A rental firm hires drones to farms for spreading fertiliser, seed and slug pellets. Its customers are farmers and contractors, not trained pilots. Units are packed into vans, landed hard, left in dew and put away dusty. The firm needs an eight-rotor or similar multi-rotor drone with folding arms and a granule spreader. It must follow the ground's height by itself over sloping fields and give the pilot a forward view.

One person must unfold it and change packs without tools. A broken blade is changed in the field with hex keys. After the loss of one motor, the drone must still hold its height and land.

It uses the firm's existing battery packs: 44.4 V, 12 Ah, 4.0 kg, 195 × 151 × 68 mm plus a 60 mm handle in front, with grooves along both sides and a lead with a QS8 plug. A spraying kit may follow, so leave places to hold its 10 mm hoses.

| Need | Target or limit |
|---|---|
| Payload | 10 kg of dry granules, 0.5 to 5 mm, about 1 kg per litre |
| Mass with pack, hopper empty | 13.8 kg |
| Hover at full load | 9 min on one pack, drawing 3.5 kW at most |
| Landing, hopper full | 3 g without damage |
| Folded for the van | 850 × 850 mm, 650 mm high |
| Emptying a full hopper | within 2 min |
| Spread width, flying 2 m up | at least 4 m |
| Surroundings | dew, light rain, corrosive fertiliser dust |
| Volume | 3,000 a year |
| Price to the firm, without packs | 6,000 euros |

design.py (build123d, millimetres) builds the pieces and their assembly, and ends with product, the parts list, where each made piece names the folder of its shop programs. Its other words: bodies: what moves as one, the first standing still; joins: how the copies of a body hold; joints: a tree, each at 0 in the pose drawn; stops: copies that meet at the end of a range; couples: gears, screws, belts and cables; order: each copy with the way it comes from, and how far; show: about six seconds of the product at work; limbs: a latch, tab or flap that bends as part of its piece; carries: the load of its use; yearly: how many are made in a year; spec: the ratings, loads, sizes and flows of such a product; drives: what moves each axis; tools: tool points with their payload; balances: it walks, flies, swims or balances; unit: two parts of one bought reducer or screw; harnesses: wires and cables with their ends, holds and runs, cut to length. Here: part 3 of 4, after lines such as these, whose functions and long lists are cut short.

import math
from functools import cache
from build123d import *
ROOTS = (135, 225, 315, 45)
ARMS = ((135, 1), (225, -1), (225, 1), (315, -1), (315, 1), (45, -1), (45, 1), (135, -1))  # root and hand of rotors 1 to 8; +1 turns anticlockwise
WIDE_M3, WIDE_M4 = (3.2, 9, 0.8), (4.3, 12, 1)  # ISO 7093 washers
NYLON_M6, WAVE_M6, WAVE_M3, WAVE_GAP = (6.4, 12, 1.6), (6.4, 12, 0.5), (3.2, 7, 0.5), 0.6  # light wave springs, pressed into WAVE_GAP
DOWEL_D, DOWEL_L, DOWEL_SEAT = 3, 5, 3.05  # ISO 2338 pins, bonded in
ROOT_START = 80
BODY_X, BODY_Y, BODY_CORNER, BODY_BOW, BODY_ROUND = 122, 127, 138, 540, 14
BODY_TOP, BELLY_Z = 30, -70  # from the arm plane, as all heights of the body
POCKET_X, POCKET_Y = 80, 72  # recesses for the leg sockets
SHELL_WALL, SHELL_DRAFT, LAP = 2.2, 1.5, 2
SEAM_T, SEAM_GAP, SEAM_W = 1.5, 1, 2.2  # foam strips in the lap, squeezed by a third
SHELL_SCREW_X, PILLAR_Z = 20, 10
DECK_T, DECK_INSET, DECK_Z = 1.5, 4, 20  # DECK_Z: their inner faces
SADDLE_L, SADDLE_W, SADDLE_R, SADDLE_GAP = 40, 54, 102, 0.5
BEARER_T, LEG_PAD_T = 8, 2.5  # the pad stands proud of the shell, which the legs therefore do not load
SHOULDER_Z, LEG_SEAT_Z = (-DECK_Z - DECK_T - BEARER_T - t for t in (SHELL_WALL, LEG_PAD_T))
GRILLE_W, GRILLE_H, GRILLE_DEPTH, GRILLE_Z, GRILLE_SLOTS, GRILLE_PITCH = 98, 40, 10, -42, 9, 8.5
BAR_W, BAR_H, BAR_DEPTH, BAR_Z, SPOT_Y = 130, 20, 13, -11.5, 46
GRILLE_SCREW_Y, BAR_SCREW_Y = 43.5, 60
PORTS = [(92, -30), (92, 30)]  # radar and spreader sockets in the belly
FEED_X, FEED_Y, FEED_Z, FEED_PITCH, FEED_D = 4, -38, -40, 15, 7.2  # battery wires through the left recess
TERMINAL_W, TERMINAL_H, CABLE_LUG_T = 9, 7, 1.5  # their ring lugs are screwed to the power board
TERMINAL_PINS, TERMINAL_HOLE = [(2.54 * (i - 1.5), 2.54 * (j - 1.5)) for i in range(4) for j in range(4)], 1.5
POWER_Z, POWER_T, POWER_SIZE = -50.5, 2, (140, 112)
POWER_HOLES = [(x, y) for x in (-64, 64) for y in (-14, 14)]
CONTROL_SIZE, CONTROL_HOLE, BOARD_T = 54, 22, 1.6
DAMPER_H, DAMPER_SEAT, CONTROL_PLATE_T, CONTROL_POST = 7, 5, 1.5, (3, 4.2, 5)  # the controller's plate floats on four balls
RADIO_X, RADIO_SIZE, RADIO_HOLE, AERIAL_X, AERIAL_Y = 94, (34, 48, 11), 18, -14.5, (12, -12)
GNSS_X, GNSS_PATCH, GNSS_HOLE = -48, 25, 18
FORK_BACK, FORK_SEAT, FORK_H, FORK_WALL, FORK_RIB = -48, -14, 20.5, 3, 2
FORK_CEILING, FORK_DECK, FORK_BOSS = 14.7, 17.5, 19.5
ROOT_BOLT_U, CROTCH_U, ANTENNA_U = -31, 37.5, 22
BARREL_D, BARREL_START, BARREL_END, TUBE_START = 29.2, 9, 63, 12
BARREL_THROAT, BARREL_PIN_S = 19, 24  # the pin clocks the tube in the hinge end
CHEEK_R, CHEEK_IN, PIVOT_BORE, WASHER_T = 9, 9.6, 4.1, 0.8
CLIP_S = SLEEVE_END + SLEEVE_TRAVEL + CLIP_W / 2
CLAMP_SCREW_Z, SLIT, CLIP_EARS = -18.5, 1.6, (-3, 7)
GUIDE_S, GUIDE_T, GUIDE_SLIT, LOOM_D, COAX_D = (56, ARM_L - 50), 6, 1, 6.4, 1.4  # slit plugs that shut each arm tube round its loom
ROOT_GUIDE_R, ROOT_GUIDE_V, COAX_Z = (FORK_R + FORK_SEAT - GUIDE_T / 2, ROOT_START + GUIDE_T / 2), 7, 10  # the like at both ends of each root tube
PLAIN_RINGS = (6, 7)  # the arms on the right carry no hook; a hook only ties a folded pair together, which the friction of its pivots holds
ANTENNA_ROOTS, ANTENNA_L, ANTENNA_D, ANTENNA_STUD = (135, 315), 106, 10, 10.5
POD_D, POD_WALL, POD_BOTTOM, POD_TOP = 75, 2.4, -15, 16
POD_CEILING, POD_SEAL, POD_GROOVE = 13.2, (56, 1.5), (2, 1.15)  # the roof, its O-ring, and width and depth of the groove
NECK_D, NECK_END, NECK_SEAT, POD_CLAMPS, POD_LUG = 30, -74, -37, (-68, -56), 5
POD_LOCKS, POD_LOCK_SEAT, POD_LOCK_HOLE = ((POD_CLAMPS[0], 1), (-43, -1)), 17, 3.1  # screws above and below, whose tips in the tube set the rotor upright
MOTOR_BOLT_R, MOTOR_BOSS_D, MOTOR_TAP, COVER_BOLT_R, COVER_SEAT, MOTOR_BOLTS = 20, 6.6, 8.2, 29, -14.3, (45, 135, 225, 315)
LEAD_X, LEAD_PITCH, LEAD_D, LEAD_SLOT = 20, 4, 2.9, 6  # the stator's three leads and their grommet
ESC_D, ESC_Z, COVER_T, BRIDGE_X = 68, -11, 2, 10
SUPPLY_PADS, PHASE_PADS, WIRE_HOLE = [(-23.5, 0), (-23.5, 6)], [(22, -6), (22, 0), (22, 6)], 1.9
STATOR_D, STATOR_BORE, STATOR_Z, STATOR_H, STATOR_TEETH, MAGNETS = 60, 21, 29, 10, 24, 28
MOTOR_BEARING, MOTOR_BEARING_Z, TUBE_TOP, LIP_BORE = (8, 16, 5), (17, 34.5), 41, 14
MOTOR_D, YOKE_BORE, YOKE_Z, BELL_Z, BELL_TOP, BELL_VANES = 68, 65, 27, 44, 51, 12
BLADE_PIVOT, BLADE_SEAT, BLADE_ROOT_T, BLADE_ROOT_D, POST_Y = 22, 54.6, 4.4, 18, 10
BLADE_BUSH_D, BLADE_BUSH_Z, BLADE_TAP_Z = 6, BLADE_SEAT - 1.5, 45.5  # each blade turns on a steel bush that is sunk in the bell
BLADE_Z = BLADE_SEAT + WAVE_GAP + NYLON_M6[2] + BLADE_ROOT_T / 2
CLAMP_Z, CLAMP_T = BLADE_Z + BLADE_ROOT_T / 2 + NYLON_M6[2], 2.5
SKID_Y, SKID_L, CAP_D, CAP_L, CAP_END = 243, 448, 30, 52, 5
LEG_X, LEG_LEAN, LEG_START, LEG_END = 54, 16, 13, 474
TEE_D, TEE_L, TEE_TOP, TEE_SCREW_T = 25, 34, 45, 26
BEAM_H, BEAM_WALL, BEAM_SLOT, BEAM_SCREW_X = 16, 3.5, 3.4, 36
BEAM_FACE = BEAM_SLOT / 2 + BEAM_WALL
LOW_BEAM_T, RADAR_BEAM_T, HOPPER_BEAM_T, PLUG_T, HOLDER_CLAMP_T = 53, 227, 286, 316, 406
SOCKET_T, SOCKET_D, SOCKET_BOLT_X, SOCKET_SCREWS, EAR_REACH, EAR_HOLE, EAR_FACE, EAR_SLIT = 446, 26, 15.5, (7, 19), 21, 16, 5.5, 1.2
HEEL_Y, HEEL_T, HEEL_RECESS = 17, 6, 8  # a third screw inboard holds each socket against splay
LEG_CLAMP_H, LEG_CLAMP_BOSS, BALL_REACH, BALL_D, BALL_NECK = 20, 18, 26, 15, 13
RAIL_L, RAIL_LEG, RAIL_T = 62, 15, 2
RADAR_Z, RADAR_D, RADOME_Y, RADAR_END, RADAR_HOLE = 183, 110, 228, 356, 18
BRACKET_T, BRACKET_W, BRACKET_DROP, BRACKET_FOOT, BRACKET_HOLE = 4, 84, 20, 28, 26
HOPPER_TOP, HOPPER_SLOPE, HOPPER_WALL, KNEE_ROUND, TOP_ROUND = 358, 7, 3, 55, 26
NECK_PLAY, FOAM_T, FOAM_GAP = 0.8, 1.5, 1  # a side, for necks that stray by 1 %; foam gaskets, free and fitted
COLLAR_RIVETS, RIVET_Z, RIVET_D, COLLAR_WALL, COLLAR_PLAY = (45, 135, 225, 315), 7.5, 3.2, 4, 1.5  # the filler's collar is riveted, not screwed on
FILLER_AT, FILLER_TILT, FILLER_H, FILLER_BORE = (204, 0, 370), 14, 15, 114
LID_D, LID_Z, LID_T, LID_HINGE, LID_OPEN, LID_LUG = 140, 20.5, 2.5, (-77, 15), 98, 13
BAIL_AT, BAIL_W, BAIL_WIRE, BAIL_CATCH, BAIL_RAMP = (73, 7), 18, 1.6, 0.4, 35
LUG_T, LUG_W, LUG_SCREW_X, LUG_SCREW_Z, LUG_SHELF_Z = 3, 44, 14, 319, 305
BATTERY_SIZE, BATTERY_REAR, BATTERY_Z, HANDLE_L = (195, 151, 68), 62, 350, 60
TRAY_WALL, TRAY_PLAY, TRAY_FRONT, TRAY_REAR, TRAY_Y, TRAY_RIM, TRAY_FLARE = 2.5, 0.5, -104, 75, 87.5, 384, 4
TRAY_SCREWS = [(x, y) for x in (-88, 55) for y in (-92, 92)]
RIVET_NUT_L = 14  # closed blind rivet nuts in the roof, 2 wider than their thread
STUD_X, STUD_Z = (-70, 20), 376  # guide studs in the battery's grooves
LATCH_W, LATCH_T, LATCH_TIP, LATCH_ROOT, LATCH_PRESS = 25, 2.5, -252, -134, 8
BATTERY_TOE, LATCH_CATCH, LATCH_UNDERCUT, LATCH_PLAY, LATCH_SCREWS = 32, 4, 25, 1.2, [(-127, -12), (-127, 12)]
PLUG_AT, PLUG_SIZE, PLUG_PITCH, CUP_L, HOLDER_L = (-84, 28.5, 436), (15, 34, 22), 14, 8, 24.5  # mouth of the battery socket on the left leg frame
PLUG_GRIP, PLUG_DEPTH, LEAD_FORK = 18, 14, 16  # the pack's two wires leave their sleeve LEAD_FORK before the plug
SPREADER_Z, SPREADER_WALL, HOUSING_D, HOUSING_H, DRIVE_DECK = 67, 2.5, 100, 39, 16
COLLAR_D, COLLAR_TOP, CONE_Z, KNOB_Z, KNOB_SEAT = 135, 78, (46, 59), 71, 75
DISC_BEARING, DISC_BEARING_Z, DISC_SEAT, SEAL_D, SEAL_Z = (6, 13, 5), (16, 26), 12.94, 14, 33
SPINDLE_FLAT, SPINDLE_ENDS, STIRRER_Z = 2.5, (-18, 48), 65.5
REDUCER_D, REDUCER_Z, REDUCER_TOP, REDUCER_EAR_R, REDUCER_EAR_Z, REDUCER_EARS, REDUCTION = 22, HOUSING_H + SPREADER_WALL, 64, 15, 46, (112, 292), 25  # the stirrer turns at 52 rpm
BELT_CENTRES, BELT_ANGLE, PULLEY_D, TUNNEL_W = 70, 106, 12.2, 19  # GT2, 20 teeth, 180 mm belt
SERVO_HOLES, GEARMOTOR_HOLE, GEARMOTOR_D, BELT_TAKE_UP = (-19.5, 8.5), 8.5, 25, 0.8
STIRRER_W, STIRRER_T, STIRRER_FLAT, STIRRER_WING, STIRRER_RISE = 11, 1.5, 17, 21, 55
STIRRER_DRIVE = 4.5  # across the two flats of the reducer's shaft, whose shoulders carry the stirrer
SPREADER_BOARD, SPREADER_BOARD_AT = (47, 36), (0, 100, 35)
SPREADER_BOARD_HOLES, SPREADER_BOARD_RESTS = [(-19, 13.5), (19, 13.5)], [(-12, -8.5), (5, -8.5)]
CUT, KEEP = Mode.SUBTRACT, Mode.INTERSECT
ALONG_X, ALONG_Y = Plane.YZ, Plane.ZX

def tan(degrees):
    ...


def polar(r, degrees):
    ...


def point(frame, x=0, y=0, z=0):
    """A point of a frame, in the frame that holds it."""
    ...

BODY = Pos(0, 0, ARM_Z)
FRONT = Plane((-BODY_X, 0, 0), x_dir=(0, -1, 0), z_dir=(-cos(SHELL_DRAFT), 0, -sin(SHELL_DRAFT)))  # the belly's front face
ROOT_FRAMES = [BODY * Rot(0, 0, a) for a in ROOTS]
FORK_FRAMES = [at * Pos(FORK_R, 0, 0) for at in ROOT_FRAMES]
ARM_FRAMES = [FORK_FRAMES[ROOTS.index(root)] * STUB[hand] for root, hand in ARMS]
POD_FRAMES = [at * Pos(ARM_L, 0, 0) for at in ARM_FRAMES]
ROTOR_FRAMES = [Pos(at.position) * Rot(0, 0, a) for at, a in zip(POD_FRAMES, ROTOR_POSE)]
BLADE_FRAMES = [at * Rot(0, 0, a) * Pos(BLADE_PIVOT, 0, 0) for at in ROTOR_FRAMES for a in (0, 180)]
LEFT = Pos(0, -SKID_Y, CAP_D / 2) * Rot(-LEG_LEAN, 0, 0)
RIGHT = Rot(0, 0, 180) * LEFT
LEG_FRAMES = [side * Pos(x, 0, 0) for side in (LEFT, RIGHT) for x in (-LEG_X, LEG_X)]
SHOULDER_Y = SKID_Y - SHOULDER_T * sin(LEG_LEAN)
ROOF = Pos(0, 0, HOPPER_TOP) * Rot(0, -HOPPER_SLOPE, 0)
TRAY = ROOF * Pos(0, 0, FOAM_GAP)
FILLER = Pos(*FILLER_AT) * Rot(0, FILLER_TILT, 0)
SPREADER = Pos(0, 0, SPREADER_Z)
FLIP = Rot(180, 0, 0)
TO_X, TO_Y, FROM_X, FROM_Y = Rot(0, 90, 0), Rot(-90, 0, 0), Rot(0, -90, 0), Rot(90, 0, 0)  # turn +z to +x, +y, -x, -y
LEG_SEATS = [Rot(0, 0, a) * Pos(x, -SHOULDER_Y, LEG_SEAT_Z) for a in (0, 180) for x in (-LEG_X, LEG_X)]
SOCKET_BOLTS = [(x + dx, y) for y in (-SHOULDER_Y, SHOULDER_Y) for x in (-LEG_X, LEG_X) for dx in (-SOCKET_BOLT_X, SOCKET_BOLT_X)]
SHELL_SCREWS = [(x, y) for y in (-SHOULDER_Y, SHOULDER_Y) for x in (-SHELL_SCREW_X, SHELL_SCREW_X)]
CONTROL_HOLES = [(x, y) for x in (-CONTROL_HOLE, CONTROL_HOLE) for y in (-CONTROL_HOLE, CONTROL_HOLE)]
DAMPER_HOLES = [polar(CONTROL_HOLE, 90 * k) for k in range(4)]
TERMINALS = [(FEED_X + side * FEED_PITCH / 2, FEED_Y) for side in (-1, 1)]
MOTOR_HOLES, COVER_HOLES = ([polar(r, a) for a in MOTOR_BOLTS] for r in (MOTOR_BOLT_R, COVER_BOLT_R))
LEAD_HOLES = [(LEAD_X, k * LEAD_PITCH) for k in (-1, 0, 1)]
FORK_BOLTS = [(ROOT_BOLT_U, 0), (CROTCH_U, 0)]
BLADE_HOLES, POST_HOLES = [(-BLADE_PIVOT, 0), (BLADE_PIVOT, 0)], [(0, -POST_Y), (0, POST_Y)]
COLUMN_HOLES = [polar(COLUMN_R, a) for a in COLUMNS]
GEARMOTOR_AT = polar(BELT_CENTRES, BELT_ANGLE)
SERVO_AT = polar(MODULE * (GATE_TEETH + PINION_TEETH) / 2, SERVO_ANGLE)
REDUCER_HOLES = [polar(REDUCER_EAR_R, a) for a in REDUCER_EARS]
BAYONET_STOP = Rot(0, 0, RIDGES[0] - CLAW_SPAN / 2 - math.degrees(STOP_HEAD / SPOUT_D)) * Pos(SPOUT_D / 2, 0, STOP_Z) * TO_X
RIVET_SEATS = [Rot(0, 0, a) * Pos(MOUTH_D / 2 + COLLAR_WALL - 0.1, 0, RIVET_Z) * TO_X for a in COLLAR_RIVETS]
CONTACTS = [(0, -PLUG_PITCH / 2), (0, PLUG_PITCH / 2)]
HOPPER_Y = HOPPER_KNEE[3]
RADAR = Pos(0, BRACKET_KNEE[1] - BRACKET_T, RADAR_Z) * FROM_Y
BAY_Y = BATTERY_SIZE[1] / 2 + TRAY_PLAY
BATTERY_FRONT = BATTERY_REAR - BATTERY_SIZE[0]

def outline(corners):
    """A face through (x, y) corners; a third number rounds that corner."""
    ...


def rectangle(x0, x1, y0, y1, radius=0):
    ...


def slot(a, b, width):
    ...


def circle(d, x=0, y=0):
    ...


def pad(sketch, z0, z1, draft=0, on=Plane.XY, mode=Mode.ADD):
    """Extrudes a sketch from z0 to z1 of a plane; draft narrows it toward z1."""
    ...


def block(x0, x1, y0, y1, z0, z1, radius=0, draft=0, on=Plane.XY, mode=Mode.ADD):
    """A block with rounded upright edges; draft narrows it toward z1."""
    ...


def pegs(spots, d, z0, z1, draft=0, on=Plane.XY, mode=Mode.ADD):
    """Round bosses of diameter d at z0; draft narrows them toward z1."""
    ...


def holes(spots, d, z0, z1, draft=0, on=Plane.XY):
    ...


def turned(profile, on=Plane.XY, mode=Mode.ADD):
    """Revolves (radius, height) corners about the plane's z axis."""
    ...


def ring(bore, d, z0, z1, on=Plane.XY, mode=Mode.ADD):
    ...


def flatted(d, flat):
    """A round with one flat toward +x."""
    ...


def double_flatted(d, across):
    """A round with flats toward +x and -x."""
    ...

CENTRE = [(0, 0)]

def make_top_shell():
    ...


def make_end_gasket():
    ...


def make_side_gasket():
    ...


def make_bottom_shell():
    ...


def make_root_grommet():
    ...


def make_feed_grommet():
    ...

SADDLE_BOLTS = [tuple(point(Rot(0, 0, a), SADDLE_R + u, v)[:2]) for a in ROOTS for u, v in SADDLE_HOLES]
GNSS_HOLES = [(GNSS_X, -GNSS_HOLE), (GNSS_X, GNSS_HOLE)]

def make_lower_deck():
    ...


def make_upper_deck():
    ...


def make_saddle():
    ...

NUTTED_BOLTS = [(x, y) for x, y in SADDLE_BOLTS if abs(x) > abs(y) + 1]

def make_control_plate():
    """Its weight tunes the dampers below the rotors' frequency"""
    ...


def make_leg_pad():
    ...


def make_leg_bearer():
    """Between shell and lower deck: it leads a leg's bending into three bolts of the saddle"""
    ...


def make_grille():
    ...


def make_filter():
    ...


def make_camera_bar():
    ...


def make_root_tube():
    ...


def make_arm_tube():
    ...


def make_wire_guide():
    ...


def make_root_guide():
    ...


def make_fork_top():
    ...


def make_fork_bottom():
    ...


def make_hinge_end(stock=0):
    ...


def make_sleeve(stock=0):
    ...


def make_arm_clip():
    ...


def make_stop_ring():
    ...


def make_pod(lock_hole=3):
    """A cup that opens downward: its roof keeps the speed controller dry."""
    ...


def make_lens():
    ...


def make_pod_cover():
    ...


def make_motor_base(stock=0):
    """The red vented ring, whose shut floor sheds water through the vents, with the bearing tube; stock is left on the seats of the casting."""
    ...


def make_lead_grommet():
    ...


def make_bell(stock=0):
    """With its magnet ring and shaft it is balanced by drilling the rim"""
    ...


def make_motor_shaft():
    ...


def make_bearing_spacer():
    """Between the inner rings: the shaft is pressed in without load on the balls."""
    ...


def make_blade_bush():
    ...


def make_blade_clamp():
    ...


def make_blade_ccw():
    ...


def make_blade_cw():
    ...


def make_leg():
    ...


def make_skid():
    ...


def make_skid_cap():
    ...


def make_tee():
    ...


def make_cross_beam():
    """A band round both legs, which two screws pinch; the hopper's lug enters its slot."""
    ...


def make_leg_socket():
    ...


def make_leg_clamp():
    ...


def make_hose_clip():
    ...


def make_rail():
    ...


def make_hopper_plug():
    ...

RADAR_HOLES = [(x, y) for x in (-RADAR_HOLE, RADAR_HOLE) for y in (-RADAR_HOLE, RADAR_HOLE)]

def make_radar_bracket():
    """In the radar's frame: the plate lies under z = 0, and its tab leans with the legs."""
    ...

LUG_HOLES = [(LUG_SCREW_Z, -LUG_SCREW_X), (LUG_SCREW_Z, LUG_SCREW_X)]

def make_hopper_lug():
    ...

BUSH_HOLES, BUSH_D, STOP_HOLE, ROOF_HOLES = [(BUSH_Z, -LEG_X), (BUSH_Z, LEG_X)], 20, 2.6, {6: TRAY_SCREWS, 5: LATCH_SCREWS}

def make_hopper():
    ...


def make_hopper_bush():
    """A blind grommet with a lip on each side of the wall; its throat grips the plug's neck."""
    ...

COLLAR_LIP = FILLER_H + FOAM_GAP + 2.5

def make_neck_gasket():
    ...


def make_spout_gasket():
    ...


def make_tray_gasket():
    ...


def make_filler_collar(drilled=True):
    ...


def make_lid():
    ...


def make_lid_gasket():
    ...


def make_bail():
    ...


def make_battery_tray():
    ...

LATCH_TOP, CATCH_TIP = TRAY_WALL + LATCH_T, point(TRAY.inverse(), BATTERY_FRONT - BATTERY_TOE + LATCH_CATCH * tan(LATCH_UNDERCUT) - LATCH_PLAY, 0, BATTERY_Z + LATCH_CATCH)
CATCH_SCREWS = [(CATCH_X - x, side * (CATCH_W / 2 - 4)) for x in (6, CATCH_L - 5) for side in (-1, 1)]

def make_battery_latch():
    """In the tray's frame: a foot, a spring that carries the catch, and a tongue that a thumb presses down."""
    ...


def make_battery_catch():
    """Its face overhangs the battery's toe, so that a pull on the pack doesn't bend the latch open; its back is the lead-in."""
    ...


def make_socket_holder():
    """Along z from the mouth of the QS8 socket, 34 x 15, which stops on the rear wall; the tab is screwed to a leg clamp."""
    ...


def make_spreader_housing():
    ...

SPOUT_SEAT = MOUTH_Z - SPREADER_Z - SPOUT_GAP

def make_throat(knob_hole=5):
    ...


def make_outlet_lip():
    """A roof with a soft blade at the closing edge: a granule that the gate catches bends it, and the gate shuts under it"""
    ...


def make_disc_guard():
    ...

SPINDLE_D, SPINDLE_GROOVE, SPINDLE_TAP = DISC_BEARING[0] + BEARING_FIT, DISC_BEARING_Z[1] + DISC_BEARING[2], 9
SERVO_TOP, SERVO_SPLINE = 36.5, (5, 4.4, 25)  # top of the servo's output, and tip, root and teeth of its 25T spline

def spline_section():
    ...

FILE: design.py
THROTTLE_NETS = (*(f"PWM{k + 1}" for k in range(len(ARMS))), "GND")
GNSS_NETS = ("+5V", "GNSS_RX", "GNSS_TX", "SCL", "SDA", "GND")
RADIO_NETS = ("+5V", "RADIO_RX", "RADIO_TX", "VIDEO", "GND")
CAMERA_NETS = ("+5V", "LIGHT", "VIDEO", "GND")
PAYLOAD_NETS = ("+24V", "CANH", "GND", "CANL")
SERVO_NETS = ("GATE", "+5V", "GND")
DISC_NETS = ("GND", "HALL1", "HALL2", "HALL3", "+5V", "M1", "M2", "M3")


def port_nets(n):
    """Behind the fuse of that payload socket."""
    return (f"+24V_{n}", *PAYLOAD_NETS[1:])


def bare_board(plan, spots, d=3.2, thickness=BOARD_T):
    pad(plan, 0, thickness)
    holes(spots, d, 0, thickness)


def make_speed_controller():
    with BuildPart() as board:
        bare_board(circle(ESC_D), COVER_HOLES)
        holes(SUPPLY_PADS + PHASE_PADS, WIRE_HOLE, 0, BOARD_T)
    return board.part


def make_power_board():
    with BuildPart() as board:
        bare_board(rectangle(-POWER_SIZE[0] / 2, POWER_SIZE[0] / 2, -POWER_SIZE[1] / 2, POWER_SIZE[1] / 2, 4), POWER_HOLES, thickness=POWER_T)
        holes([(x + u, y + v) for x, y in TERMINALS for u, v in TERMINAL_PINS], TERMINAL_HOLE, 0, POWER_T)
    return board.part


def make_flight_controller():
    with BuildPart() as board:
        bare_board(rectangle(-CONTROL_SIZE / 2, CONTROL_SIZE / 2, -CONTROL_SIZE / 2, CONTROL_SIZE / 2, 4), CONTROL_HOLES)
    return board.part


def make_spreader_board():
    with BuildPart() as board:
        bare_board(rectangle(-SPREADER_BOARD[0] / 2, SPREADER_BOARD[0] / 2, -SPREADER_BOARD[1] / 2, SPREADER_BOARD[1] / 2, 2), SPREADER_BOARD_HOLES, 2.4)
    return board.part


# Bought units
def make_stator():
    top = STATOR_Z + STATOR_H
    with BuildPart() as stator:
        with BuildSketch(Plane.XY.offset(STATOR_Z)):
            Circle(20)
            with PolarLocations(24.5, STATOR_TEETH):
                Rectangle(10, 2.4)
            with PolarLocations(STATOR_D / 2 - 0.8, STATOR_TEETH):
                Rectangle(1.2, 6)
            Circle(STATOR_BORE / 2, mode=CUT)
            with PolarLocations(15.3, 6):
                Circle(2.8, mode=CUT)
        extrude(amount=STATOR_H)
        with Locations((0, 0, (STATOR_Z + top) / 2)), PolarLocations(24.3, STATOR_TEETH):  # coils
            Box(7.6, 4.8, STATOR_H + 5)
        pegs(LEAD_HOLES, LEAD_D, POD_TOP - 1, STATOR_Z + 1)  # its leads, as far as the grommet holds them
    return stator.part


def make_magnet_ring():
    with BuildPart() as rotor:
        ring(YOKE_BORE, MOTOR_D, YOKE_Z, BELL_Z)
        with Locations((0, 0, STATOR_Z + STATOR_H / 2)), PolarLocations(STATOR_D / 2 + 1.5, MAGNETS):
            Box(2.3, 5.4, STATOR_H)
    return rotor.part


def make_battery():
    """From the middle of its rear bottom edge: ribbed case, end caps, and a handle with the charge lamps."""
    length, width, height = BATTERY_SIZE
    y, nose, toe = width / 2, -length - HANDLE_L, -length - BATTERY_TOE
    with BuildPart() as battery:
        block(-y + 2, y - 2, 0, height - 1.5, -length + 1, -1, 5, on=ALONG_X)
        for x0, x1 in ((-length, -length + 30), (-30, 0)):
            block(-y, y, 0, height, x0, x1, 6, on=ALONG_X)
        with Locations((-length / 2, 0, height / 2)), GridLocations(11, width - 3, 11, 2):
            Box(4, 2, height - 16)
        pad(outline([(22, -length), (22, -length - 32, 4), (36, -length - 40), (36, nose, 6), (height - 4, nose, 6), (height - 2, -length)]), -y, y, on=ALONG_Y)
        block(nose + 14, -length - 22, -y + 26, y - 26, 26, height, 6, mode=CUT)
        pad(outline([(-52, height), (-44, height - 8), (44, height - 8), (52, height)]), nose, nose + 20, on=ALONG_X, mode=CUT)  # the grip is sunk between two bumpers
        for side in (1, -1):
            block(side * 44, side * y, 30, 44, nose + 2, -length - 30, 4, on=ALONG_X)
        block(42, 60, nose + 8, nose + 34, y, y + 4, 3, on=ALONG_Y)  # cover of the charging port
        pad(outline([(0, toe), (6, toe + 6 * tan(LATCH_UNDERCUT)), (23, toe + 6 * tan(LATCH_UNDERCUT)), (23, 3 - length), (0, 3 - length)]), -26, 26, on=ALONG_Y)
        with Locations((nose, 0, 50)), GridLocations(0, 8, 1, 4):
            Box(2, 2.5, 9, mode=CUT)
        for side in (1, -1):
            block(-length + 32, 0, side * (y - 3.5), side * y, STUD_Z - BATTERY_Z - 2.9, STUD_Z - BATTERY_Z + 2.9, mode=CUT)
        add(BATTERY.inverse() * battery_lead())
    return battery.part


BATTERY = Pos(BATTERY_REAR, 0, BATTERY_Z)
BATTERY_PLUG = LEFT * Pos(*PLUG_AT) * Location(ALONG_X)


def battery_lead():
    fork = -PLUG_GRIP - LEAD_FORK
    start, end = Vector(BATTERY_FRONT - 47, 1 - BATTERY_SIZE[1] / 2, BATTERY_Z + 50), Vector(point(BATTERY_PLUG, 0, 0, fork))
    with BuildPart() as lead:  # in its corrugated sleeve
        with BuildLine():
            path = Bezier(start, start + (0, -34, 0), end + (-50, -24, -20), end + (-24, 0, 0), end)
        loft([Plane(path @ (k / 48), x_dir=(path % (k / 48)).cross(Vector(0, 0, 1)), z_dir=path % (k / 48)) * circle(19 if k % 2 and k < 36 else 16) for k in range(49)], ruled=True)
        for side in (1, -1):
            wire = (FEED_D / 2 + 0.2, fork - 1), (PLUG_PITCH / 2, -PLUG_GRIP), (PLUG_PITCH / 2, CUP_L - PLUG_GRIP)
            loft([BATTERY_PLUG * Pos(0, side * y, z) * circle(FEED_D) for y, z in wire], ruled=True)
    return lead.part


def make_battery_plug():
    x, y = PLUG_SIZE[0] / 2, PLUG_SIZE[1] / 2
    with BuildPart() as plug:
        block(-x, x, -y, y, -PLUG_GRIP, 0, 2)
        block(2.25 - x, x - 2.25, 2.25 - y, y - 2.25, 0, PLUG_DEPTH, 2)
        holes(CONTACTS, FEED_D, -PLUG_GRIP, CUP_L - PLUG_GRIP)
    return plug.part


def make_battery_socket():
    x, y, z = PLUG_SIZE[0] / 2, PLUG_SIZE[1] / 2, PLUG_SIZE[2]
    with BuildPart() as socket:
        block(-x, x, -y, y, 0, z, 2)
        block(2 - x, x - 2, 2 - y, y - 2, 0, PLUG_DEPTH, 2, mode=CUT)
        pegs(CONTACTS, 9, z, z + CUP_L)  # solder cups, under shrink sleeve
    return socket.part


RADOME_Z, RADAR_L = RADOME_Y + RADAR.position.Y, RADAR_END + RADAR.position.Y


def make_radar_base():
    r = RADAR_D / 2
    with BuildPart() as base:
        turned([(0, -6), (4, -6), (5, 0), (40, 0, 4), (42, RADOME_Z - 13), (r - 2, RADOME_Z - 12, 2), (r - 1, RADOME_Z), (r - 2.5, RADOME_Z), (r - 2.5, RADOME_Z + 4), (18, RADOME_Z + 4),
                (18, RADOME_Z + 18), (4, RADOME_Z + 18), (4, RADOME_Z), (0, RADOME_Z)])
        holes(RADAR_HOLES, 3, 0, 8)
    return base.part


def make_radome():
    r = RADAR_D / 2
    with BuildPart() as dome:
        turned([(r - 2.5, RADOME_Z), (r + 1, RADOME_Z), (r + 1, RADOME_Z + 7), (r, RADOME_Z + 8), (r - 1.5, RADAR_L, 10), (25, RADAR_L), (24, RADAR_L - 1), (13, RADAR_L - 1), (12, RADAR_L), (0, RADAR_L),
                (0, RADAR_L - 3), (r - 4, RADAR_L - 3, 8), (r - 2.5, RADOME_Z + 8)])
    return dome.part


def make_radar_scanner():
    with BuildPart() as scanner:
        pegs(CENTRE, 7.95, RADOME_Z, RADOME_Z + 19)
        pegs(CENTRE, 40, RADOME_Z + 19, RADOME_Z + 24)
        block(-42, 42, -5, 5, RADOME_Z + 24, RADAR_L - 12, 2)
    return scanner.part


def make_antenna():
    r = ANTENNA_D / 2
    with BuildPart() as antenna:
        turned([(0, ANTENNA_STUD), (3, ANTENNA_STUD), (3, 0), (r + 0.5, 0), (r + 0.5, -14), (r - 1, -16), (r - 1, -22), (r, -24), (r - 0.5, -ANTENNA_L, 3), (0, -ANTENNA_L)])
    return antenna.part


def make_camera():
    with BuildPart() as camera:
        block(-SPOT_Y - 6, SPOT_Y + 6, -7, 7, 0, BAR_DEPTH - 2, 1)
        pegs(CENTRE, 9, BAR_DEPTH - 2, BAR_DEPTH + 3.5)
    return camera.part


def make_spotlight():
    with BuildPart() as lamp:
        turned([(0, 0), (3, 0), (3, 3, 1.5), (0, 3)])
    return lamp.part


def make_radio():
    x, y, z = RADIO_SIZE
    with BuildPart() as radio:
        block(-x / 2, x / 2, -y / 2, y / 2, 0, z, 3)
        with Locations((0, 0, z)), GridLocations(5, 0, 5, 1):
            Box(2, y - 20, 3, mode=CUT)
        holes([(0, -RADIO_HOLE), (0, RADIO_HOLE)], 3, 0, 7.5)
        pegs([(AERIAL_X, y) for y in AERIAL_Y], 2, z, z + 1.2)  # U.FL sockets
    return radio.part


def make_gnss():
    with BuildPart() as receiver:
        block(-16, 16, -GNSS_HOLE - 4, GNSS_HOLE + 4, -8, 0, 3)
        block(-GNSS_PATCH / 2, GNSS_PATCH / 2, -GNSS_PATCH / 2, GNSS_PATCH / 2, 0, 5, 3)
        holes([(0, -GNSS_HOLE), (0, GNSS_HOLE)], 3, -7.5, 0)
    return receiver.part


def make_thermal_pad():
    with BuildPart() as mat:
        block(BRIDGE_X - 7, BRIDGE_X + 5, -19, 19, POD_BOTTOM, ESC_Z)
    return mat.part


def make_damper():
    """A hollow ball that buttons into the deck below and the plate above."""
    r = DAMPER_SEAT / 2
    half = [(1.4, -DECK_T - 1.5), (r, -DECK_T - 1.5), (r + 0.7, -DECK_T), (r, -DECK_T), (r, 0), (3.5, 0)]
    with BuildPart() as damper:
        turned([*half, (5.5, DAMPER_H / 2, 3), *[(x, DAMPER_H - z) for x, z in half[::-1]], (1.4, DAMPER_H - 1), (3, DAMPER_H - 1), (4.4, DAMPER_H / 2, 2), (3, 1), (1.4, 1)])
    return damper.part


def make_terminal():
    with BuildPart() as terminal:
        block(-TERMINAL_W / 2, TERMINAL_W / 2, -TERMINAL_W / 2, TERMINAL_W / 2, 0, TERMINAL_H, 0.5)
        holes(CENTRE, 5, 0, TERMINAL_H)
    return terminal.part


STANDOFF_L = -DECK_Z - DECK_T - POWER_Z - POWER_T


def make_standoff():
    with BuildPart() as standoff:
        pad(hexagon(5.5), 0, STANDOFF_L)
        holes(CENTRE, 3, 0, STANDOFF_L)
    return standoff.part


SEAL_GROOVE = 0.78


def make_o_ring(bore, cord):
    with BuildPart() as seal:
        Torus((bore + cord) / 2, cord / 2)
    return seal.part


def make_port():
    with BuildPart() as port:
        turned([(0, -9), (4, -9), (4, -3), (6, -3), (6, 0), (5.3, 0), (5.3, -SEAL_GROOVE), (4, -SEAL_GROOVE), (4, 8), (0, 8)])
    return port.part


def make_port_plug():
    with BuildPart() as plug:
        turned([(0, -6.5), (4, -6.5), (4, 0), (6, 0), (6, -7.5), (5, -7.5), (5, -19, 3), (0, -19)])
        pegs([(-13, 0)], 9, 0, 18, 3, ALONG_Y)
    return plug.part


def make_gearmotor():
    with BuildPart() as motor:
        turned([(2, -2.5), (3.5, -2.5), (3.5, 0), (GEARMOTOR_D / 2, 0), (GEARMOTOR_D / 2, 33, 1), (0, 33), (0, 6), (2, 6)])
        holes([(-GEARMOTOR_HOLE, 0), (GEARMOTOR_HOLE, 0)], 3, 0, 5)
    return motor.part


def make_gearmotor_shaft():
    with BuildPart() as shaft:
        pegs(CENTRE, 3.96, -3, 6)
        pad(flatted(3.96, MOTOR_FLAT), -17, -3)
    return shaft.part


def make_reducer():
    with BuildPart() as case:
        turned([(5.1, REDUCER_Z), (REDUCER_D / 2, REDUCER_Z), (REDUCER_D / 2, REDUCER_TOP, 2), (3.03, REDUCER_TOP), (3.03, REDUCER_TOP - 6), (5.1, REDUCER_TOP - 6)])
        for a in REDUCER_EARS:
            pad(slot(polar(REDUCER_D / 2 - 1, a), polar(REDUCER_EAR_R, a), 6), REDUCER_EAR_Z, REDUCER_EAR_Z + 2)
        holes(REDUCER_HOLES, 2.4, REDUCER_Z, REDUCER_TOP)
    return case.part


def make_reducer_input():
    with BuildPart() as hub:
        pegs(CENTRE, 10.14, REDUCER_Z + 0.5, REDUCER_TOP - 12)
        pad(flatted(DISC_BEARING[0] + 0.05, SPINDLE_FLAT + 0.03), REDUCER_Z, SPINDLE_ENDS[1] + 0.5, mode=CUT)
    return hub.part


def make_reducer_output():
    with BuildPart() as shaft:
        pegs(CENTRE, 10.14, REDUCER_TOP - 11.9, REDUCER_TOP - 6.05)
        pegs(CENTRE, DISC_BEARING[0], REDUCER_TOP - 7, STIRRER_Z)
        pad(double_flatted(DISC_BEARING[0], STIRRER_DRIVE), STIRRER_Z, STIRRER_Z + STIRRER_T)
        holes(CENTRE, 3, STIRRER_Z + STIRRER_T - SPINDLE_TAP, STIRRER_Z + STIRRER_T)
    return shaft.part


GRUB_Z, GRUB_L, MOTOR_FLAT = 11.5, 4, 1.5


def pulley(profile, bore):
    turned([(bore / 2, profile[0][1]), *profile, (bore / 2, profile[-1][1])])
    holes([(0, GRUB_Z)], 3, 0, 10, on=ALONG_X)


def make_spindle_pulley():
    with BuildPart() as wheel:
        pulley([(8, 1), (8, 2), (PULLEY_D / 2, 2), (PULLEY_D / 2, 9), (8, 9), (8, DRIVE_DECK - 1), (4, DRIVE_DECK - 1), (4, DRIVE_DECK)], 6.02)
    return wheel.part


def make_motor_pulley():
    with BuildPart() as wheel:  # without flanges, so that the belt slips on
        pulley([(PULLEY_D / 2, 1), (PULLEY_D / 2, DRIVE_DECK - 2.2)], 4)
    return wheel.part


def make_belt():
    with BuildPart() as belt:
        pad(slot((0, 0), GEARMOTOR_AT, PULLEY_D + 2), 2.5, 8.5)
        pad(slot((0, 0), GEARMOTOR_AT, PULLEY_D), 2.5, 8.5, mode=CUT)
    return belt.part


def make_servo():
    deck = DRIVE_DECK + SPREADER_WALL
    with BuildPart() as servo:
        block(-17, 6, -6, 6, 3, 28, 1)
        block(SERVO_HOLES[0] - 2.3, SERVO_HOLES[1] + 2.3, -6, 6, deck, deck + 2, 1)
        pegs(CENTRE, 11.6, 28, 32)
        holes([(x, 0) for x in SERVO_HOLES], 2.4, deck, deck + 2)
        holes(CENTRE, SERVO_SPLINE[0] + 0.05, 25, 32)
    return servo.part


def make_servo_output():
    with BuildPart() as output:
        pegs(CENTRE, SERVO_SPLINE[0], 25, SERVO_TOP - 4)
        pad(spline_section(), SERVO_TOP - 4, SERVO_TOP)
        holes(CENTRE, 2.5, SERVO_TOP - 6, SERVO_TOP)
    return output.part


KNOB_L = 16


def make_knob():
    with BuildPart() as knob:
        turned([(0, -KNOB_L), (2.5, -KNOB_L), (2.5, 0), (6, 0), (6, 9), (11, 9, 1), (11, 21, 2), (0, 21)])
        holes([polar(12, 45 * k) for k in range(8)], 5, 8, 22)
    return knob.part


# Standard parts
def hexagon(flats):
    with BuildSketch() as sketch:
        RegularPolygon(flats / 2, 6, major_radius=False)
    return sketch.sketch


@cache
def make_screw(name):
    kind, size = name.split()
    d, length = map(float, size.lstrip("M").split("x"))
    head, height, key = {"ISO4762": {2.5: (4.5, 2.5, 2), 3: (5.5, 3, 2.5), 4: (7, 4, 3)}, "ISO7380": {3: (5.7, 1.65, 2), 4: (7.6, 2.2, 2.5), 5: (9.5, 2.75, 3)},
                         "TAPPING": {2.2: (4.2, 1.8, 1.5), 2.9: (5.5, 2.4, 2)}}[kind][d]
    crown = [(head / 2, height - 0.3), (head / 2 - 0.3, height)] if kind == "ISO4762" else [(head / 2, height * 0.25), (head * 0.4, height * 0.7), (head * 0.26, height)]
    tip = [(d * 0.1, -length), (d / 2, d * 0.8 - length)] if kind == "TAPPING" else [(d * 0.38, -length), (d / 2, d * 0.12 - length)]
    with BuildPart() as screw:
        turned([(0, -length), *tip, (d / 2, 0), (head / 2, 0), *crown, (0, height)])
        pad(hexagon(key), height * 0.4, height, mode=CUT)
    return screw.part


def make_sunk_screw(length):
    with BuildPart() as screw:
        turned([(0, -length), (1.2, -length), (1.5, 0.3 - length), (1.5, -1.86), (3.36, 0), (0, 0)])
        pad(hexagon(2), -1.3, 0, mode=CUT)
    return screw.part


def make_rivet(d, grip):
    head = [(d / 2, 0), (0.87 * d, 0), (0.65 * d, 0.4 * d), (0, 0.6 * d)]
    with BuildPart() as rivet:
        turned([(r, -grip - z) for r, z in head[::-1]] + head)
    return rivet.part


def make_rivet_nut(d):
    """Its flange stands on z = 0; the fold that setting makes under the wall is left off"""
    with BuildPart() as nut:
        pegs(CENTRE, d + 5, 0, FOAM_GAP)
        pegs(CENTRE, d + 2, 0, -RIVET_NUT_L)
        holes(CENTRE, d, FOAM_GAP, 1.5 - RIVET_NUT_L)
    return nut.part


def make_set_screw():
    with BuildPart() as grub:
        turned([(0, -GRUB_L), (1.15, -GRUB_L), (1.5, 0.35 - GRUB_L), (1.5, 0), (0, 0)])
        pad(hexagon(1.5), -1.5, 0, mode=CUT)
    return grub.part


@cache
def make_nut(d, flats, height, collar=0):
    with BuildPart() as nut:
        pad(hexagon(flats), 0, height)
        if collar:
            pegs(CENTRE, flats - 0.35, height, height + collar, 14)
        holes(CENTRE, d, 0, height + collar)
    return nut.part


@cache
def make_round(bore, d, height):
    """A washer, insert, seal or bearing ring."""
    with BuildPart() as part:
        ring(bore, d, 0, height)
    return part.part


def make_dowel():
    with BuildPart() as dowel:
        pegs(CENTRE, DOWEL_D, 0, DOWEL_L)
        chamfer(dowel.edges().filter_by(GeomType.CIRCLE), 0.3)
    return dowel.part


@cache
def make_e_clip(groove, d, mouth):
    with BuildPart() as clip:
        ring(groove, d, 0, 0.7)
        block(0, d, -mouth / 2, mouth / 2, 0, 0.7, mode=CUT)
    return clip.part


# Where the copies stand
def spots(frames, points, z, turn=Location()):
    return [at * Pos(x, y, z) * turn for at in (frames if isinstance(frames, list) else [frames]) for x, y in points]


def handed(hand, turn=FLIP):
    return Location() if hand > 0 else turn

NOSE, SEAM = BODY * Location(FRONT), BODY * Pos(0, 0, LAP + SEAM_GAP - SEAM_T)
DECK_TOP, DECK_BOTTOM = DECK_Z + DECK_T, -DECK_Z - DECK_T
CONTROL_Z, TERMINAL_TOP = DAMPER_H + CONTROL_POST[2] - DECK_Z, POWER_Z + POWER_T + TERMINAL_H
RINGS = [at * Pos(CLIP_S, 0, 0) * handed(hand, Rot(0, 0, 180)) * Location(ALONG_X) for at, (_, hand) in zip(ARM_FRAMES, ARMS)]
BEAMS = [side * Pos(0, 0, t) for side, t in ((LEFT, HOPPER_BEAM_T), (LEFT, LOW_BEAM_T), (RIGHT, HOPPER_BEAM_T), (RIGHT, LOW_BEAM_T), (LEFT, RADAR_BEAM_T))]
BEAM_ENDS = [(-BEAM_SCREW_X, 0), (BEAM_SCREW_X, 0)]
BEAM_SCREWS, BRACKET_SCREWS = spots(BEAMS[:4], BEAM_ENDS, 0) + [BEAMS[2]], spots(BEAMS[4], BEAM_ENDS, 0)
LEG_CLAMPS = [LEG_FRAMES[0] * Pos(0, 0, PLUG_T) * Rot(0, 0, 90), LEG_FRAMES[1] * Pos(0, 0, PLUG_T) * Rot(0, 0, 90) * FLIP, LEG_FRAMES[0] * Pos(0, 0, HOLDER_CLAMP_T) * Rot(0, 0, 90)]
SOCKETS = [at * Pos(0, 0, SOCKET_T) for at in LEG_FRAMES]
ANTENNAS = [FORK_FRAMES[ROOTS.index(a)] * Pos(ANTENNA_U, 0, -FORK_H - 1) for a in ANTENNA_ROOTS]
PORT_PLUGS = [BODY * Pos(x, y, BELLY_Z - 3) * Rot(0, 0, 20 if y > 0 else 160) for x, y in PORTS]
STUDS = [Pos(x, side * BAY_Y, STUD_Z) * (FROM_Y if side > 0 else TO_Y) for side in (-1, 1) for x in STUD_X]
GEARMOTOR = SPREADER * Pos(*GEARMOTOR_AT, DRIVE_DECK + SPREADER_WALL)
SERVO, STIRRER = SPREADER * Pos(*SERVO_AT, 0), SPREADER * Pos(0, 0, STIRRER_Z + STIRRER_T)
# Every screw in a metal thread without a lock nut goes in with thread-locking fluid; blade and hub screws have a nylon patch instead, for changes in the field
SCREWS = {"Saddle bolt": "ISO4762 M3x50", "Shell screw": "ISO4762 M3x50", "Front screw": "TAPPING 2.9x9.5", "Board screw": "ISO7380 M3x8", "Controller screw": "ISO7380 M3x6", "Terminal screw": "ISO7380 M5x8",
          "Fork bolt": "ISO4762 M4x45", "Ring screw": "TAPPING 2.9x9.5", "Pod screw": "ISO4762 M3x16", "Pod lock screw": "ISO7380 M3x6", "Motor screw": "ISO7380 M3x8", "Cover screw": "TAPPING 2.9x13", "Blade screw": "ISO7380 M4x20",
          "Heel screw": "ISO4762 M4x16",
          "Hub screw": "ISO7380 M3x8", "Socket bolt": "ISO7380 M4x20", "Socket screw": "ISO4762 M3x10", "Hose clip screw": "ISO4762 M3x14", "Clamp screw": "ISO4762 M3x10", "Beam screw": "ISO4762 M3x16", "Tee screw": "ISO7380 M3x30",
          "Radar screw": "ISO7380 M3x10", "Bracket screw": "ISO4762 M3x20", "Holder screw": "ISO7380 M5x10", "Tray screw": "ISO7380 M4x14", "Lug screw": "ISO7380 M4x14", "Guide stud": "ISO4762 M3x8",
          "Column screw": "ISO4762 M3x45", "Gearmotor screw": "ISO7380 M3x6", "Servo screw": "TAPPING 2.2x6.5", "Spreader board screw": "TAPPING 2.2x6.5", "Pinion screw": "ISO4762 M2.5x6",
          "Spindle screw": "ISO7380 M3x8", "Catch screw": "TAPPING 2.2x6.5", "Reducer screw": "TAPPING 2.2x6.5", "Bayonet screw": "ISO4762 M2.5x8", "Lid screw": "ISO7380 M3x35"}

if __name__ == "__main__":
    def placed(piece, frames):
        return [Part(piece.wrapped.Moved(at.wrapped)) for at in frames]

    screw = {name: make_screw(size) for name, size in SCREWS.items()}
    nut3, nut4 = make_nut(3, 5.5, 2.4, 1.6), make_nut(4, 7, 3.2, 1.8)
    assembly = Compound(children=[
        BODY * Pos(0, 0, DECK_BOTTOM) * make_lower_deck(),  # Lower deck-1
        BODY * Pos(0, 0, DECK_Z) * make_upper_deck(),  # Upper deck-1
        *placed(make_saddle(), [at * Pos(SADDLE_R, 0, 0) * handed(side) for side in (-1, 1) for at in ROOT_FRAMES]),  # Saddle
        *placed(screw["Saddle bolt"], spots(BODY, SADDLE_BOLTS, DECK_TOP)),  # Saddle bolt
        *placed(nut3, spots(BODY, NUTTED_BOLTS, DECK_BOTTOM, FLIP)),  # Saddle nut
        *placed(make_leg_bearer(), [BODY * Pos(0, 0, DECK_BOTTOM - BEARER_T / 2) * Rot(0, 0, a) * handed(side) for a in (0, 180) for side in (1, -1)]),  # Leg bearer
        *placed(make_root_tube(), spots(ROOT_FRAMES, [(ROOT_START, 0)], 0)),  # Root tube
        *placed(make_root_grommet(), spots(ROOT_FRAMES, [(BODY_CORNER, 0)], 0, TO_X)),  # Root grommet
        *placed(make_root_guide(), [at * Pos(r, 0, 0) * TO_X for r in ROOT_GUIDE_R for at in ROOT_FRAMES]),  # Root guide
        BODY * make_top_shell(),  # Top shell-1
        *placed(make_round(3, 4, -4), spots(BODY, SHELL_SCREWS, PILLAR_Z, FLIP)),  # Shell insert
        *placed(make_end_gasket(), [SEAM * Rot(0, 0, a) for a in (0, 180)]),  # End gasket
        *placed(make_side_gasket(), [SEAM * Rot(0, 0, a) for a in (90, 270)]),  # Side gasket
        BODY * make_bottom_shell(),  # Bottom shell-1
        *placed(screw["Shell screw"], spots(BODY, SHELL_SCREWS, SHOULDER_Z - RAIL_T, FLIP)),  # Shell screw
        *placed(make_rail(), [BODY * Rot(0, 0, a) * Pos(0, SHOULDER_Y + RAIL_LEG / 2, SHOULDER_Z) * FLIP for a in (180, 0)]),  # Rail
        NOSE * Pos(0, GRILLE_Z, 0) * make_grille(),  # Grille-1
        NOSE * Pos(0, GRILLE_Z, 0) * make_filter(),  # Filter-1
        NOSE * Pos(0, BAR_Z, 0) * make_camera_bar(),  # Camera bar-1
        NOSE * Pos(0, BAR_Z, 0) * make_camera(),  # Camera-1
        *placed(make_spotlight(), spots(NOSE, [(-SPOT_Y, BAR_Z), (SPOT_Y, BAR_Z)], BAR_DEPTH - 2)),  # Spotlight
        *placed(screw["Front screw"], spots(NOSE, [(side * y, z) for y, z in ((GRILLE_SCREW_Y, GRILLE_Z), (BAR_SCREW_Y, BAR_Z)) for side in (1, -1)], -SHELL_WALL, FLIP)),  # Front screw
        BODY * Pos(FEED_X, -POCKET_Y, FEED_Z) * FROM_Y * make_feed_grommet(),  # Feed grommet-1
        *placed(make_port(), spots(BODY, PORTS, BELLY_Z)),  # Payload socket
        *placed(make_o_ring(8, 1), spots(BODY, PORTS, BELLY_Z - SEAL_GROOVE / 2)),  # Payload seal
        *placed(make_nut(8, 10, 2.5), spots(BODY, PORTS, BELLY_Z + SHELL_WALL)),  # Payload socket nut
        *placed(make_port_plug(), PORT_PLUGS),  # Payload plug
        BODY * Pos(0, 0, POWER_Z) * make_power_board(),  # Power board-1
        *placed(make_terminal(), spots(BODY, TERMINALS, POWER_Z + POWER_T)),  # Terminal
        *placed(screw["Terminal screw"], spots(BODY, TERMINALS, TERMINAL_TOP + CABLE_LUG_T)),  # Terminal screw
        *placed(make_standoff(), spots(BODY, POWER_HOLES, POWER_Z + POWER_T)),  # Standoff
        BODY * Pos(0, 0, CONTROL_Z) * make_flight_controller(),  # Flight controller-1
        *placed(make_damper(), spots(BODY, DAMPER_HOLES, -DECK_Z)),  # Damper
        BODY * Pos(0, 0, DAMPER_H - DECK_Z) * make_control_plate(),  # Control plate-1
        *placed(make_round(*CONTROL_POST), spots(BODY, CONTROL_HOLES, DAMPER_H - DECK_Z)),  # Controller post
        *placed(screw["Controller screw"], spots(BODY, CONTROL_HOLES, CONTROL_Z + BOARD_T)),  # Controller screw
        BODY * Pos(RADIO_X, 0, -DECK_Z) * make_radio(),  # Radio-1
        BODY * Pos(GNSS_X, 0, DECK_Z) * make_gnss(),  # Satellite receiver-1
        *placed(screw["Board screw"], spots(BODY, POWER_HOLES, -DECK_Z) + spots(BODY, GNSS_HOLES, DECK_TOP) + spots(BODY, POWER_HOLES, POWER_Z, FLIP) + spots(BODY, [(RADIO_X, -RADIO_HOLE), (RADIO_X, RADIO_HOLE)], DECK_BOTTOM, FLIP)),  # Board screw
        *placed(make_fork_top(), FORK_FRAMES),  # Fork top
        *placed(make_fork_bottom(), [at * FLIP for at in FORK_FRAMES]),  # Fork bottom
        *placed(screw["Fork bolt"], spots(ARM_FRAMES, CENTRE, FORK_BOSS) + spots(FORK_FRAMES, FORK_BOLTS, FORK_BOSS)),  # Fork bolt
        *placed(nut4, spots(ARM_FRAMES, CENTRE, -FORK_BOSS, FLIP) + spots(FORK_FRAMES, FORK_BOLTS, -FORK_BOSS, FLIP)),  # Fork nut
        *placed(make_round(4.3, 9, WASHER_T), spots(ARM_FRAMES, CENTRE, -FORK_CEILING) + spots(ARM_FRAMES, CENTRE, FORK_CEILING - WASHER_T)),  # Thrust washer
        *placed(make_antenna(), ANTENNAS),  # Antenna
        *placed(make_nut(6, 10, 3), spots(ANTENNAS, CENTRE, FORK_H + 1 - FORK_CEILING)),  # Antenna nut
        *placed(make_hinge_end(), ARM_FRAMES),  # Hinge end
        *placed(make_arm_tube(), spots(ARM_FRAMES, [(TUBE_START, 0)], 0)),  # Arm tube
        *placed(make_dowel(), spots(ARM_FRAMES, [(BARREL_PIN_S, 0)], BARREL_D / 2 - 0.2, FLIP)),  # Arm pin
        *placed(make_wire_guide(), spots(ARM_FRAMES, [(s, 0) for s in GUIDE_S], 0, TO_X)),  # Wire guide
        *placed(make_sleeve(), [at * TO_X for at in ARM_FRAMES]),  # Sleeve
        *placed(make_arm_clip(), [at for k, at in enumerate(RINGS) if k not in PLAIN_RINGS]),  # Arm clip
        *placed(make_stop_ring(), [RINGS[k] for k in PLAIN_RINGS]),  # Stop ring
        *placed(screw["Ring screw"], spots(RINGS, [(CLIP_EARS[0], CLAMP_SCREW_Z)], 0, FROM_X)),  # Ring screw
        *placed(make_pod(), POD_FRAMES),  # Pod
        *placed(screw["Pod screw"], spots(POD_FRAMES, [(x, POD_LUG) for x in POD_CLAMPS], CLAMP_SCREW_Z, TO_Y)),  # Pod screw
        *placed(nut3, spots(POD_FRAMES, [(x, -POD_LUG) for x in POD_CLAMPS], CLAMP_SCREW_Z, FROM_Y)),  # Pod nut
        *placed(screw["Pod lock screw"], [at * Pos(x, 0, side * POD_LOCK_SEAT) * handed(side) for x, side in POD_LOCKS for at in POD_FRAMES]),  # Pod lock screw
        *placed(make_o_ring(*POD_SEAL), spots(POD_FRAMES, CENTRE, POD_TOP - POD_GROOVE[1] / 2)),  # Pod seal
        *placed(make_lens(), POD_FRAMES),  # Lens
        *placed(make_speed_controller(), spots(POD_FRAMES, CENTRE, ESC_Z)),  # Speed controller
        *placed(make_thermal_pad(), POD_FRAMES),  # Thermal pad
        *placed(make_pod_cover(), POD_FRAMES),  # Pod cover
        *placed(screw["Cover screw"], spots(POD_FRAMES, COVER_HOLES, COVER_SEAT, FLIP)),  # Cover screw
        *placed(make_round(*WIDE_M3), spots(POD_FRAMES, MOTOR_HOLES, POD_CEILING, FLIP)),  # Motor washer
        *placed(screw["Motor screw"], spots(POD_FRAMES, MOTOR_HOLES, POD_CEILING - WIDE_M3[2], FLIP)),  # Motor screw
        *placed(make_motor_base(), POD_FRAMES),  # Motor base
        *placed(make_lead_grommet(), POD_FRAMES),  # Lead grommet
        *placed(make_stator(), POD_FRAMES),  # Stator
        *placed(make_round(11, MOTOR_BEARING[1], MOTOR_BEARING[2]), [at * Pos(0, 0, z) for at in POD_FRAMES for z in MOTOR_BEARING_Z]),  # Motor bearing outer
        *placed(make_round(MOTOR_BEARING[0], 10.6, MOTOR_BEARING[2]), [at * Pos(0, 0, z) for at in POD_FRAMES for z in MOTOR_BEARING_Z]),  # Motor bearing inner
        *placed(make_bearing_spacer(), spots(POD_FRAMES, CENTRE, MOTOR_BEARING_Z[0] + MOTOR_BEARING[2])),  # Bearing spacer
        *placed(make_motor_shaft(), ROTOR_FRAMES),  # Motor shaft
        *placed(make_e_clip(6, 12, 5.26), spots(POD_FRAMES, CENTRE, MOTOR_BEARING_Z[0] - 0.75)),  # Shaft clip
        *placed(make_bell(), ROTOR_FRAMES),  # Bell
        *placed(make_magnet_ring(), ROTOR_FRAMES),  # Magnet ring
        *placed(make_blade_ccw(), [at * Pos(0, 0, BLADE_Z) for k, at in enumerate(BLADE_FRAMES) if ARMS[k // 2][1] > 0]),  # Blade CCW
        *placed(make_blade_cw(), [at * Pos(0, 0, BLADE_Z) for k, at in enumerate(BLADE_FRAMES) if ARMS[k // 2][1] < 0]),  # Blade CW
        *placed(make_blade_bush(), spots(BLADE_FRAMES, CENTRE, BLADE_BUSH_Z)),  # Blade bush
        *placed(make_round(*WAVE_M6), spots(BLADE_FRAMES, CENTRE, BLADE_SEAT + (WAVE_GAP - WAVE_M6[2]) / 2)),  # Blade wave washer
        *placed(make_round(*NYLON_M6), spots(BLADE_FRAMES, CENTRE, BLADE_SEAT + WAVE_GAP) + spots(BLADE_FRAMES, CENTRE, CLAMP_Z - NYLON_M6[2])),  # Blade washer
        *placed(make_blade_clamp(), spots(ROTOR_FRAMES, CENTRE, CLAMP_Z)),  # Blade clamp
        *placed(screw["Blade screw"], spots(BLADE_FRAMES, CENTRE, CLAMP_Z + CLAMP_T)),  # Blade screw
        *placed(screw["Hub screw"], spots(ROTOR_FRAMES, POST_HOLES, CLAMP_Z + CLAMP_T)),  # Hub screw
        *placed(make_leg_pad(), [BODY * at for at in LEG_SEATS]),  # Leg pad
        *placed(make_leg_socket(), SOCKETS),  # Leg socket
        *placed(screw["Heel screw"], [BODY * at * Pos(0, HEEL_Y, -HEEL_T) * FLIP for at in LEG_SEATS]),  # Heel screw
        *placed(screw["Socket bolt"], spots(BODY, SOCKET_BOLTS, -DECK_Z)),  # Socket bolt
        *placed(screw["Socket screw"], spots(SOCKETS, [(EAR_FACE, -EAR_HOLE)], SOCKET_SCREWS[0], TO_X)),  # Socket screw
        *placed(make_hose_clip(), spots(SOCKETS, [(EAR_FACE, -EAR_HOLE)], SOCKET_SCREWS[1], Location(ALONG_X) * Rot(0, 0, 180))),  # Hose clip
        *placed(screw["Hose clip screw"], spots(SOCKETS, [(EAR_FACE + 3, -EAR_HOLE)], SOCKET_SCREWS[1], TO_X)),  # Hose clip screw
        *placed(make_leg(), spots(LEG_FRAMES, CENTRE, LEG_START)),  # Leg
        *placed(make_cross_beam(), BEAMS),  # Cross beam
        *placed(make_dowel(), spots(LEG_FRAMES, [(0, SOCKET_D / 2 - 0.2)], HOPPER_BEAM_T, FROM_Y)),  # Beam pin
        *placed(screw["Beam screw"], [at * Pos(0, -BEAM_FACE, 0) * FROM_Y for at in BEAM_SCREWS]),  # Beam screw
        *placed(nut3, [at * Pos(0, BEAM_FACE, 0) * TO_Y for at in BEAM_SCREWS]),  # Beam nut
        *placed(screw["Bracket screw"], [at * Pos(0, -BEAM_FACE - BRACKET_T, 0) * FROM_Y for at in BRACKET_SCREWS]),  # Bracket screw
        *placed(nut3, [at * Pos(0, BEAM_FACE, 0) * TO_Y for at in BRACKET_SCREWS]),  # Bracket nut
        *placed(make_tee(), LEG_FRAMES),  # Tee
        *placed(screw["Tee screw"], spots(LEG_FRAMES, [(0, -TEE_D / 2)], TEE_SCREW_T, FROM_Y)),  # Tee screw
        *placed(nut3, spots(LEG_FRAMES, [(0, TEE_D / 2)], TEE_SCREW_T, TO_Y)),  # Tee nut
        *placed(make_skid(), spots([LEFT, RIGHT], [(-SKID_L / 2, 0)], 0)),  # Skid
        *placed(make_skid_cap(), [side * Rot(0, 0, a) * Pos(SKID_L / 2, 0, 0) * TO_X for side in (LEFT, RIGHT) for a in (0, 180)]),  # Skid cap
        *placed(make_leg_clamp(), LEG_CLAMPS),  # Leg clamp
        *placed(screw["Clamp screw"], spots(LEG_CLAMPS, [(EAR_FACE, -EAR_HOLE)], 0, TO_X)),  # Clamp screw
        *placed(make_hopper_plug(), spots(LEG_CLAMPS[:2], [(LEG_CLAMP_BOSS, 0)], 0, TO_X)),  # Hopper plug
        BATTERY_PLUG * make_socket_holder(),  # Socket holder-1
        LEG_CLAMPS[2] * Pos(LEG_CLAMP_BOSS + 3.2, 0, 0) * TO_X * screw["Holder screw"],  # Holder screw-1
        BATTERY_PLUG * make_battery_socket(),  # Battery socket-1
        RADAR * make_radar_bracket(),  # Radar bracket-1
        *placed(screw["Radar screw"], spots(RADAR, RADAR_HOLES, -BRACKET_T, FLIP)),  # Radar screw
        RADAR * make_radar_base(),  # Radar base-1
        RADAR * make_radar_scanner(),  # Radar scanner-1
        RADAR * make_radome(),  # Radome-1
        Location() * make_hopper(),  # Hopper-1
        *placed(make_hopper_bush(), [Pos(x, -HOPPER_Y, z) * FROM_Y for z, x in BUSH_HOLES]),  # Hopper bush
        Location() * make_hopper_lug(),  # Hopper lug-1
        *placed(screw["Lug screw"], [Pos(x, HOPPER_Y + LUG_T, z) * TO_Y for z, x in LUG_HOLES]),  # Lug screw
        *placed(make_round(*WIDE_M4), [Pos(x, HOPPER_Y - HOPPER_WALL, z) * FROM_Y for z, x in LUG_HOLES]),  # Lug washer
        *placed(nut4, [Pos(x, HOPPER_Y - HOPPER_WALL - WIDE_M4[2], z) * FROM_Y for z, x in LUG_HOLES]),  # Lug nut
        ROOF * Pos(0, 0, (FOAM_GAP - FOAM_T) / 2) * make_tray_gasket(),  # Tray gasket-1
        Location() * make_battery_tray(),  # Battery tray-1
        *placed(screw["Tray screw"], spots(TRAY, TRAY_SCREWS, TRAY_WALL)),  # Tray screw
        *placed(make_rivet_nut(4), spots(ROOF, TRAY_SCREWS, 0)),  # Tray nut
        *placed(screw["Guide stud"], spots(STUDS, CENTRE, -0.25)),  # Guide stud
        *placed(nut3, spots(STUDS, CENTRE, -TRAY_WALL - 0.45, FLIP)),  # Guide nut
        TRAY * make_battery_latch(),  # Battery latch-1
        TRAY * make_battery_catch(),  # Battery catch-1
        *placed(screw["Catch screw"], spots(TRAY, CATCH_SCREWS, LATCH_TOP + LATCH_T)),  # Catch screw
        *placed(make_sunk_screw(16), spots(TRAY, LATCH_SCREWS, LATCH_TOP)),  # Latch screw
        *placed(make_rivet_nut(3), spots(ROOF, LATCH_SCREWS, 0)),  # Latch nut
        BATTERY * make_battery(),  # Battery-1
        BATTERY_PLUG * make_battery_plug(),  # Battery plug-1
        FILLER * make_filler_collar(),  # Filler collar-1
        FILLER * Pos(0, 0, FILLER_H + FOAM_GAP - FOAM_T) * make_neck_gasket(),  # Neck gasket-1
        *placed(make_rivet(RIVET_D, COLLAR_WALL + HOPPER_WALL), [FILLER * at for at in RIVET_SEATS]),  # Collar rivet
        FILLER * Pos(0, 0, COLLAR_LIP) * make_lid_gasket(),  # Lid gasket-1
        FILLER * make_lid(),  # Lid-1
        FILLER * Pos(LID_HINGE[0], LID_LUG + 1.8, LID_HINGE[1]) * TO_Y * screw["Lid screw"],  # Lid screw-1
        FILLER * Pos(LID_HINGE[0], -LID_LUG - 1.8, LID_HINGE[1]) * FROM_Y * nut3,  # Lid nut-1
        *placed(make_round(*WAVE_M3), [FILLER * Pos(LID_HINGE[0], side * (LID_LUG - 2.38), LID_HINGE[1]) * turn for side, turn in ((1, TO_Y), (-1, FROM_Y))]),  # Lid wave washer
        FILLER * Pos(BAIL_AT[0], 0, BAIL_AT[1]) * make_bail(),  # Bail-1
        BAYONET_STOP * screw["Bayonet screw"],  # Bayonet screw-1
        BAYONET_STOP * Pos(0, 0, -HOPPER_WALL - 0.1) * FLIP * make_nut(2.5, 5, 2, 0.75),  # Bayonet nut-1
        SPREADER * make_throat(),  # Throat-1
        SPREADER * Pos(0, 0, SPOUT_SEAT) * make_spout_gasket(),  # Spout gasket-1
        SPREADER * make_outlet_lip(),  # Outlet lip-1
        *placed(make_round(3, 4, -4), spots(SPREADER, COLUMN_HOLES, HOUSING_H, FLIP)),  # Throat insert
        SPREADER * Pos(0, KNOB_SEAT, KNOB_Z) * TO_Y * make_knob(),  # Lock knob-1
        SPREADER * make_spreader_housing(),  # Spreader housing-1
        SPREADER * make_disc_guard(),  # Disc guard-1
        *placed(screw["Column screw"], spots(SPREADER, COLUMN_HOLES, -SPREADER_WALL, FLIP)),  # Column screw
        *placed(make_round(8.6, DISC_BEARING[1], DISC_BEARING[2]), [SPREADER * Pos(0, 0, z) for z in DISC_BEARING_Z]),  # Spindle bearing outer
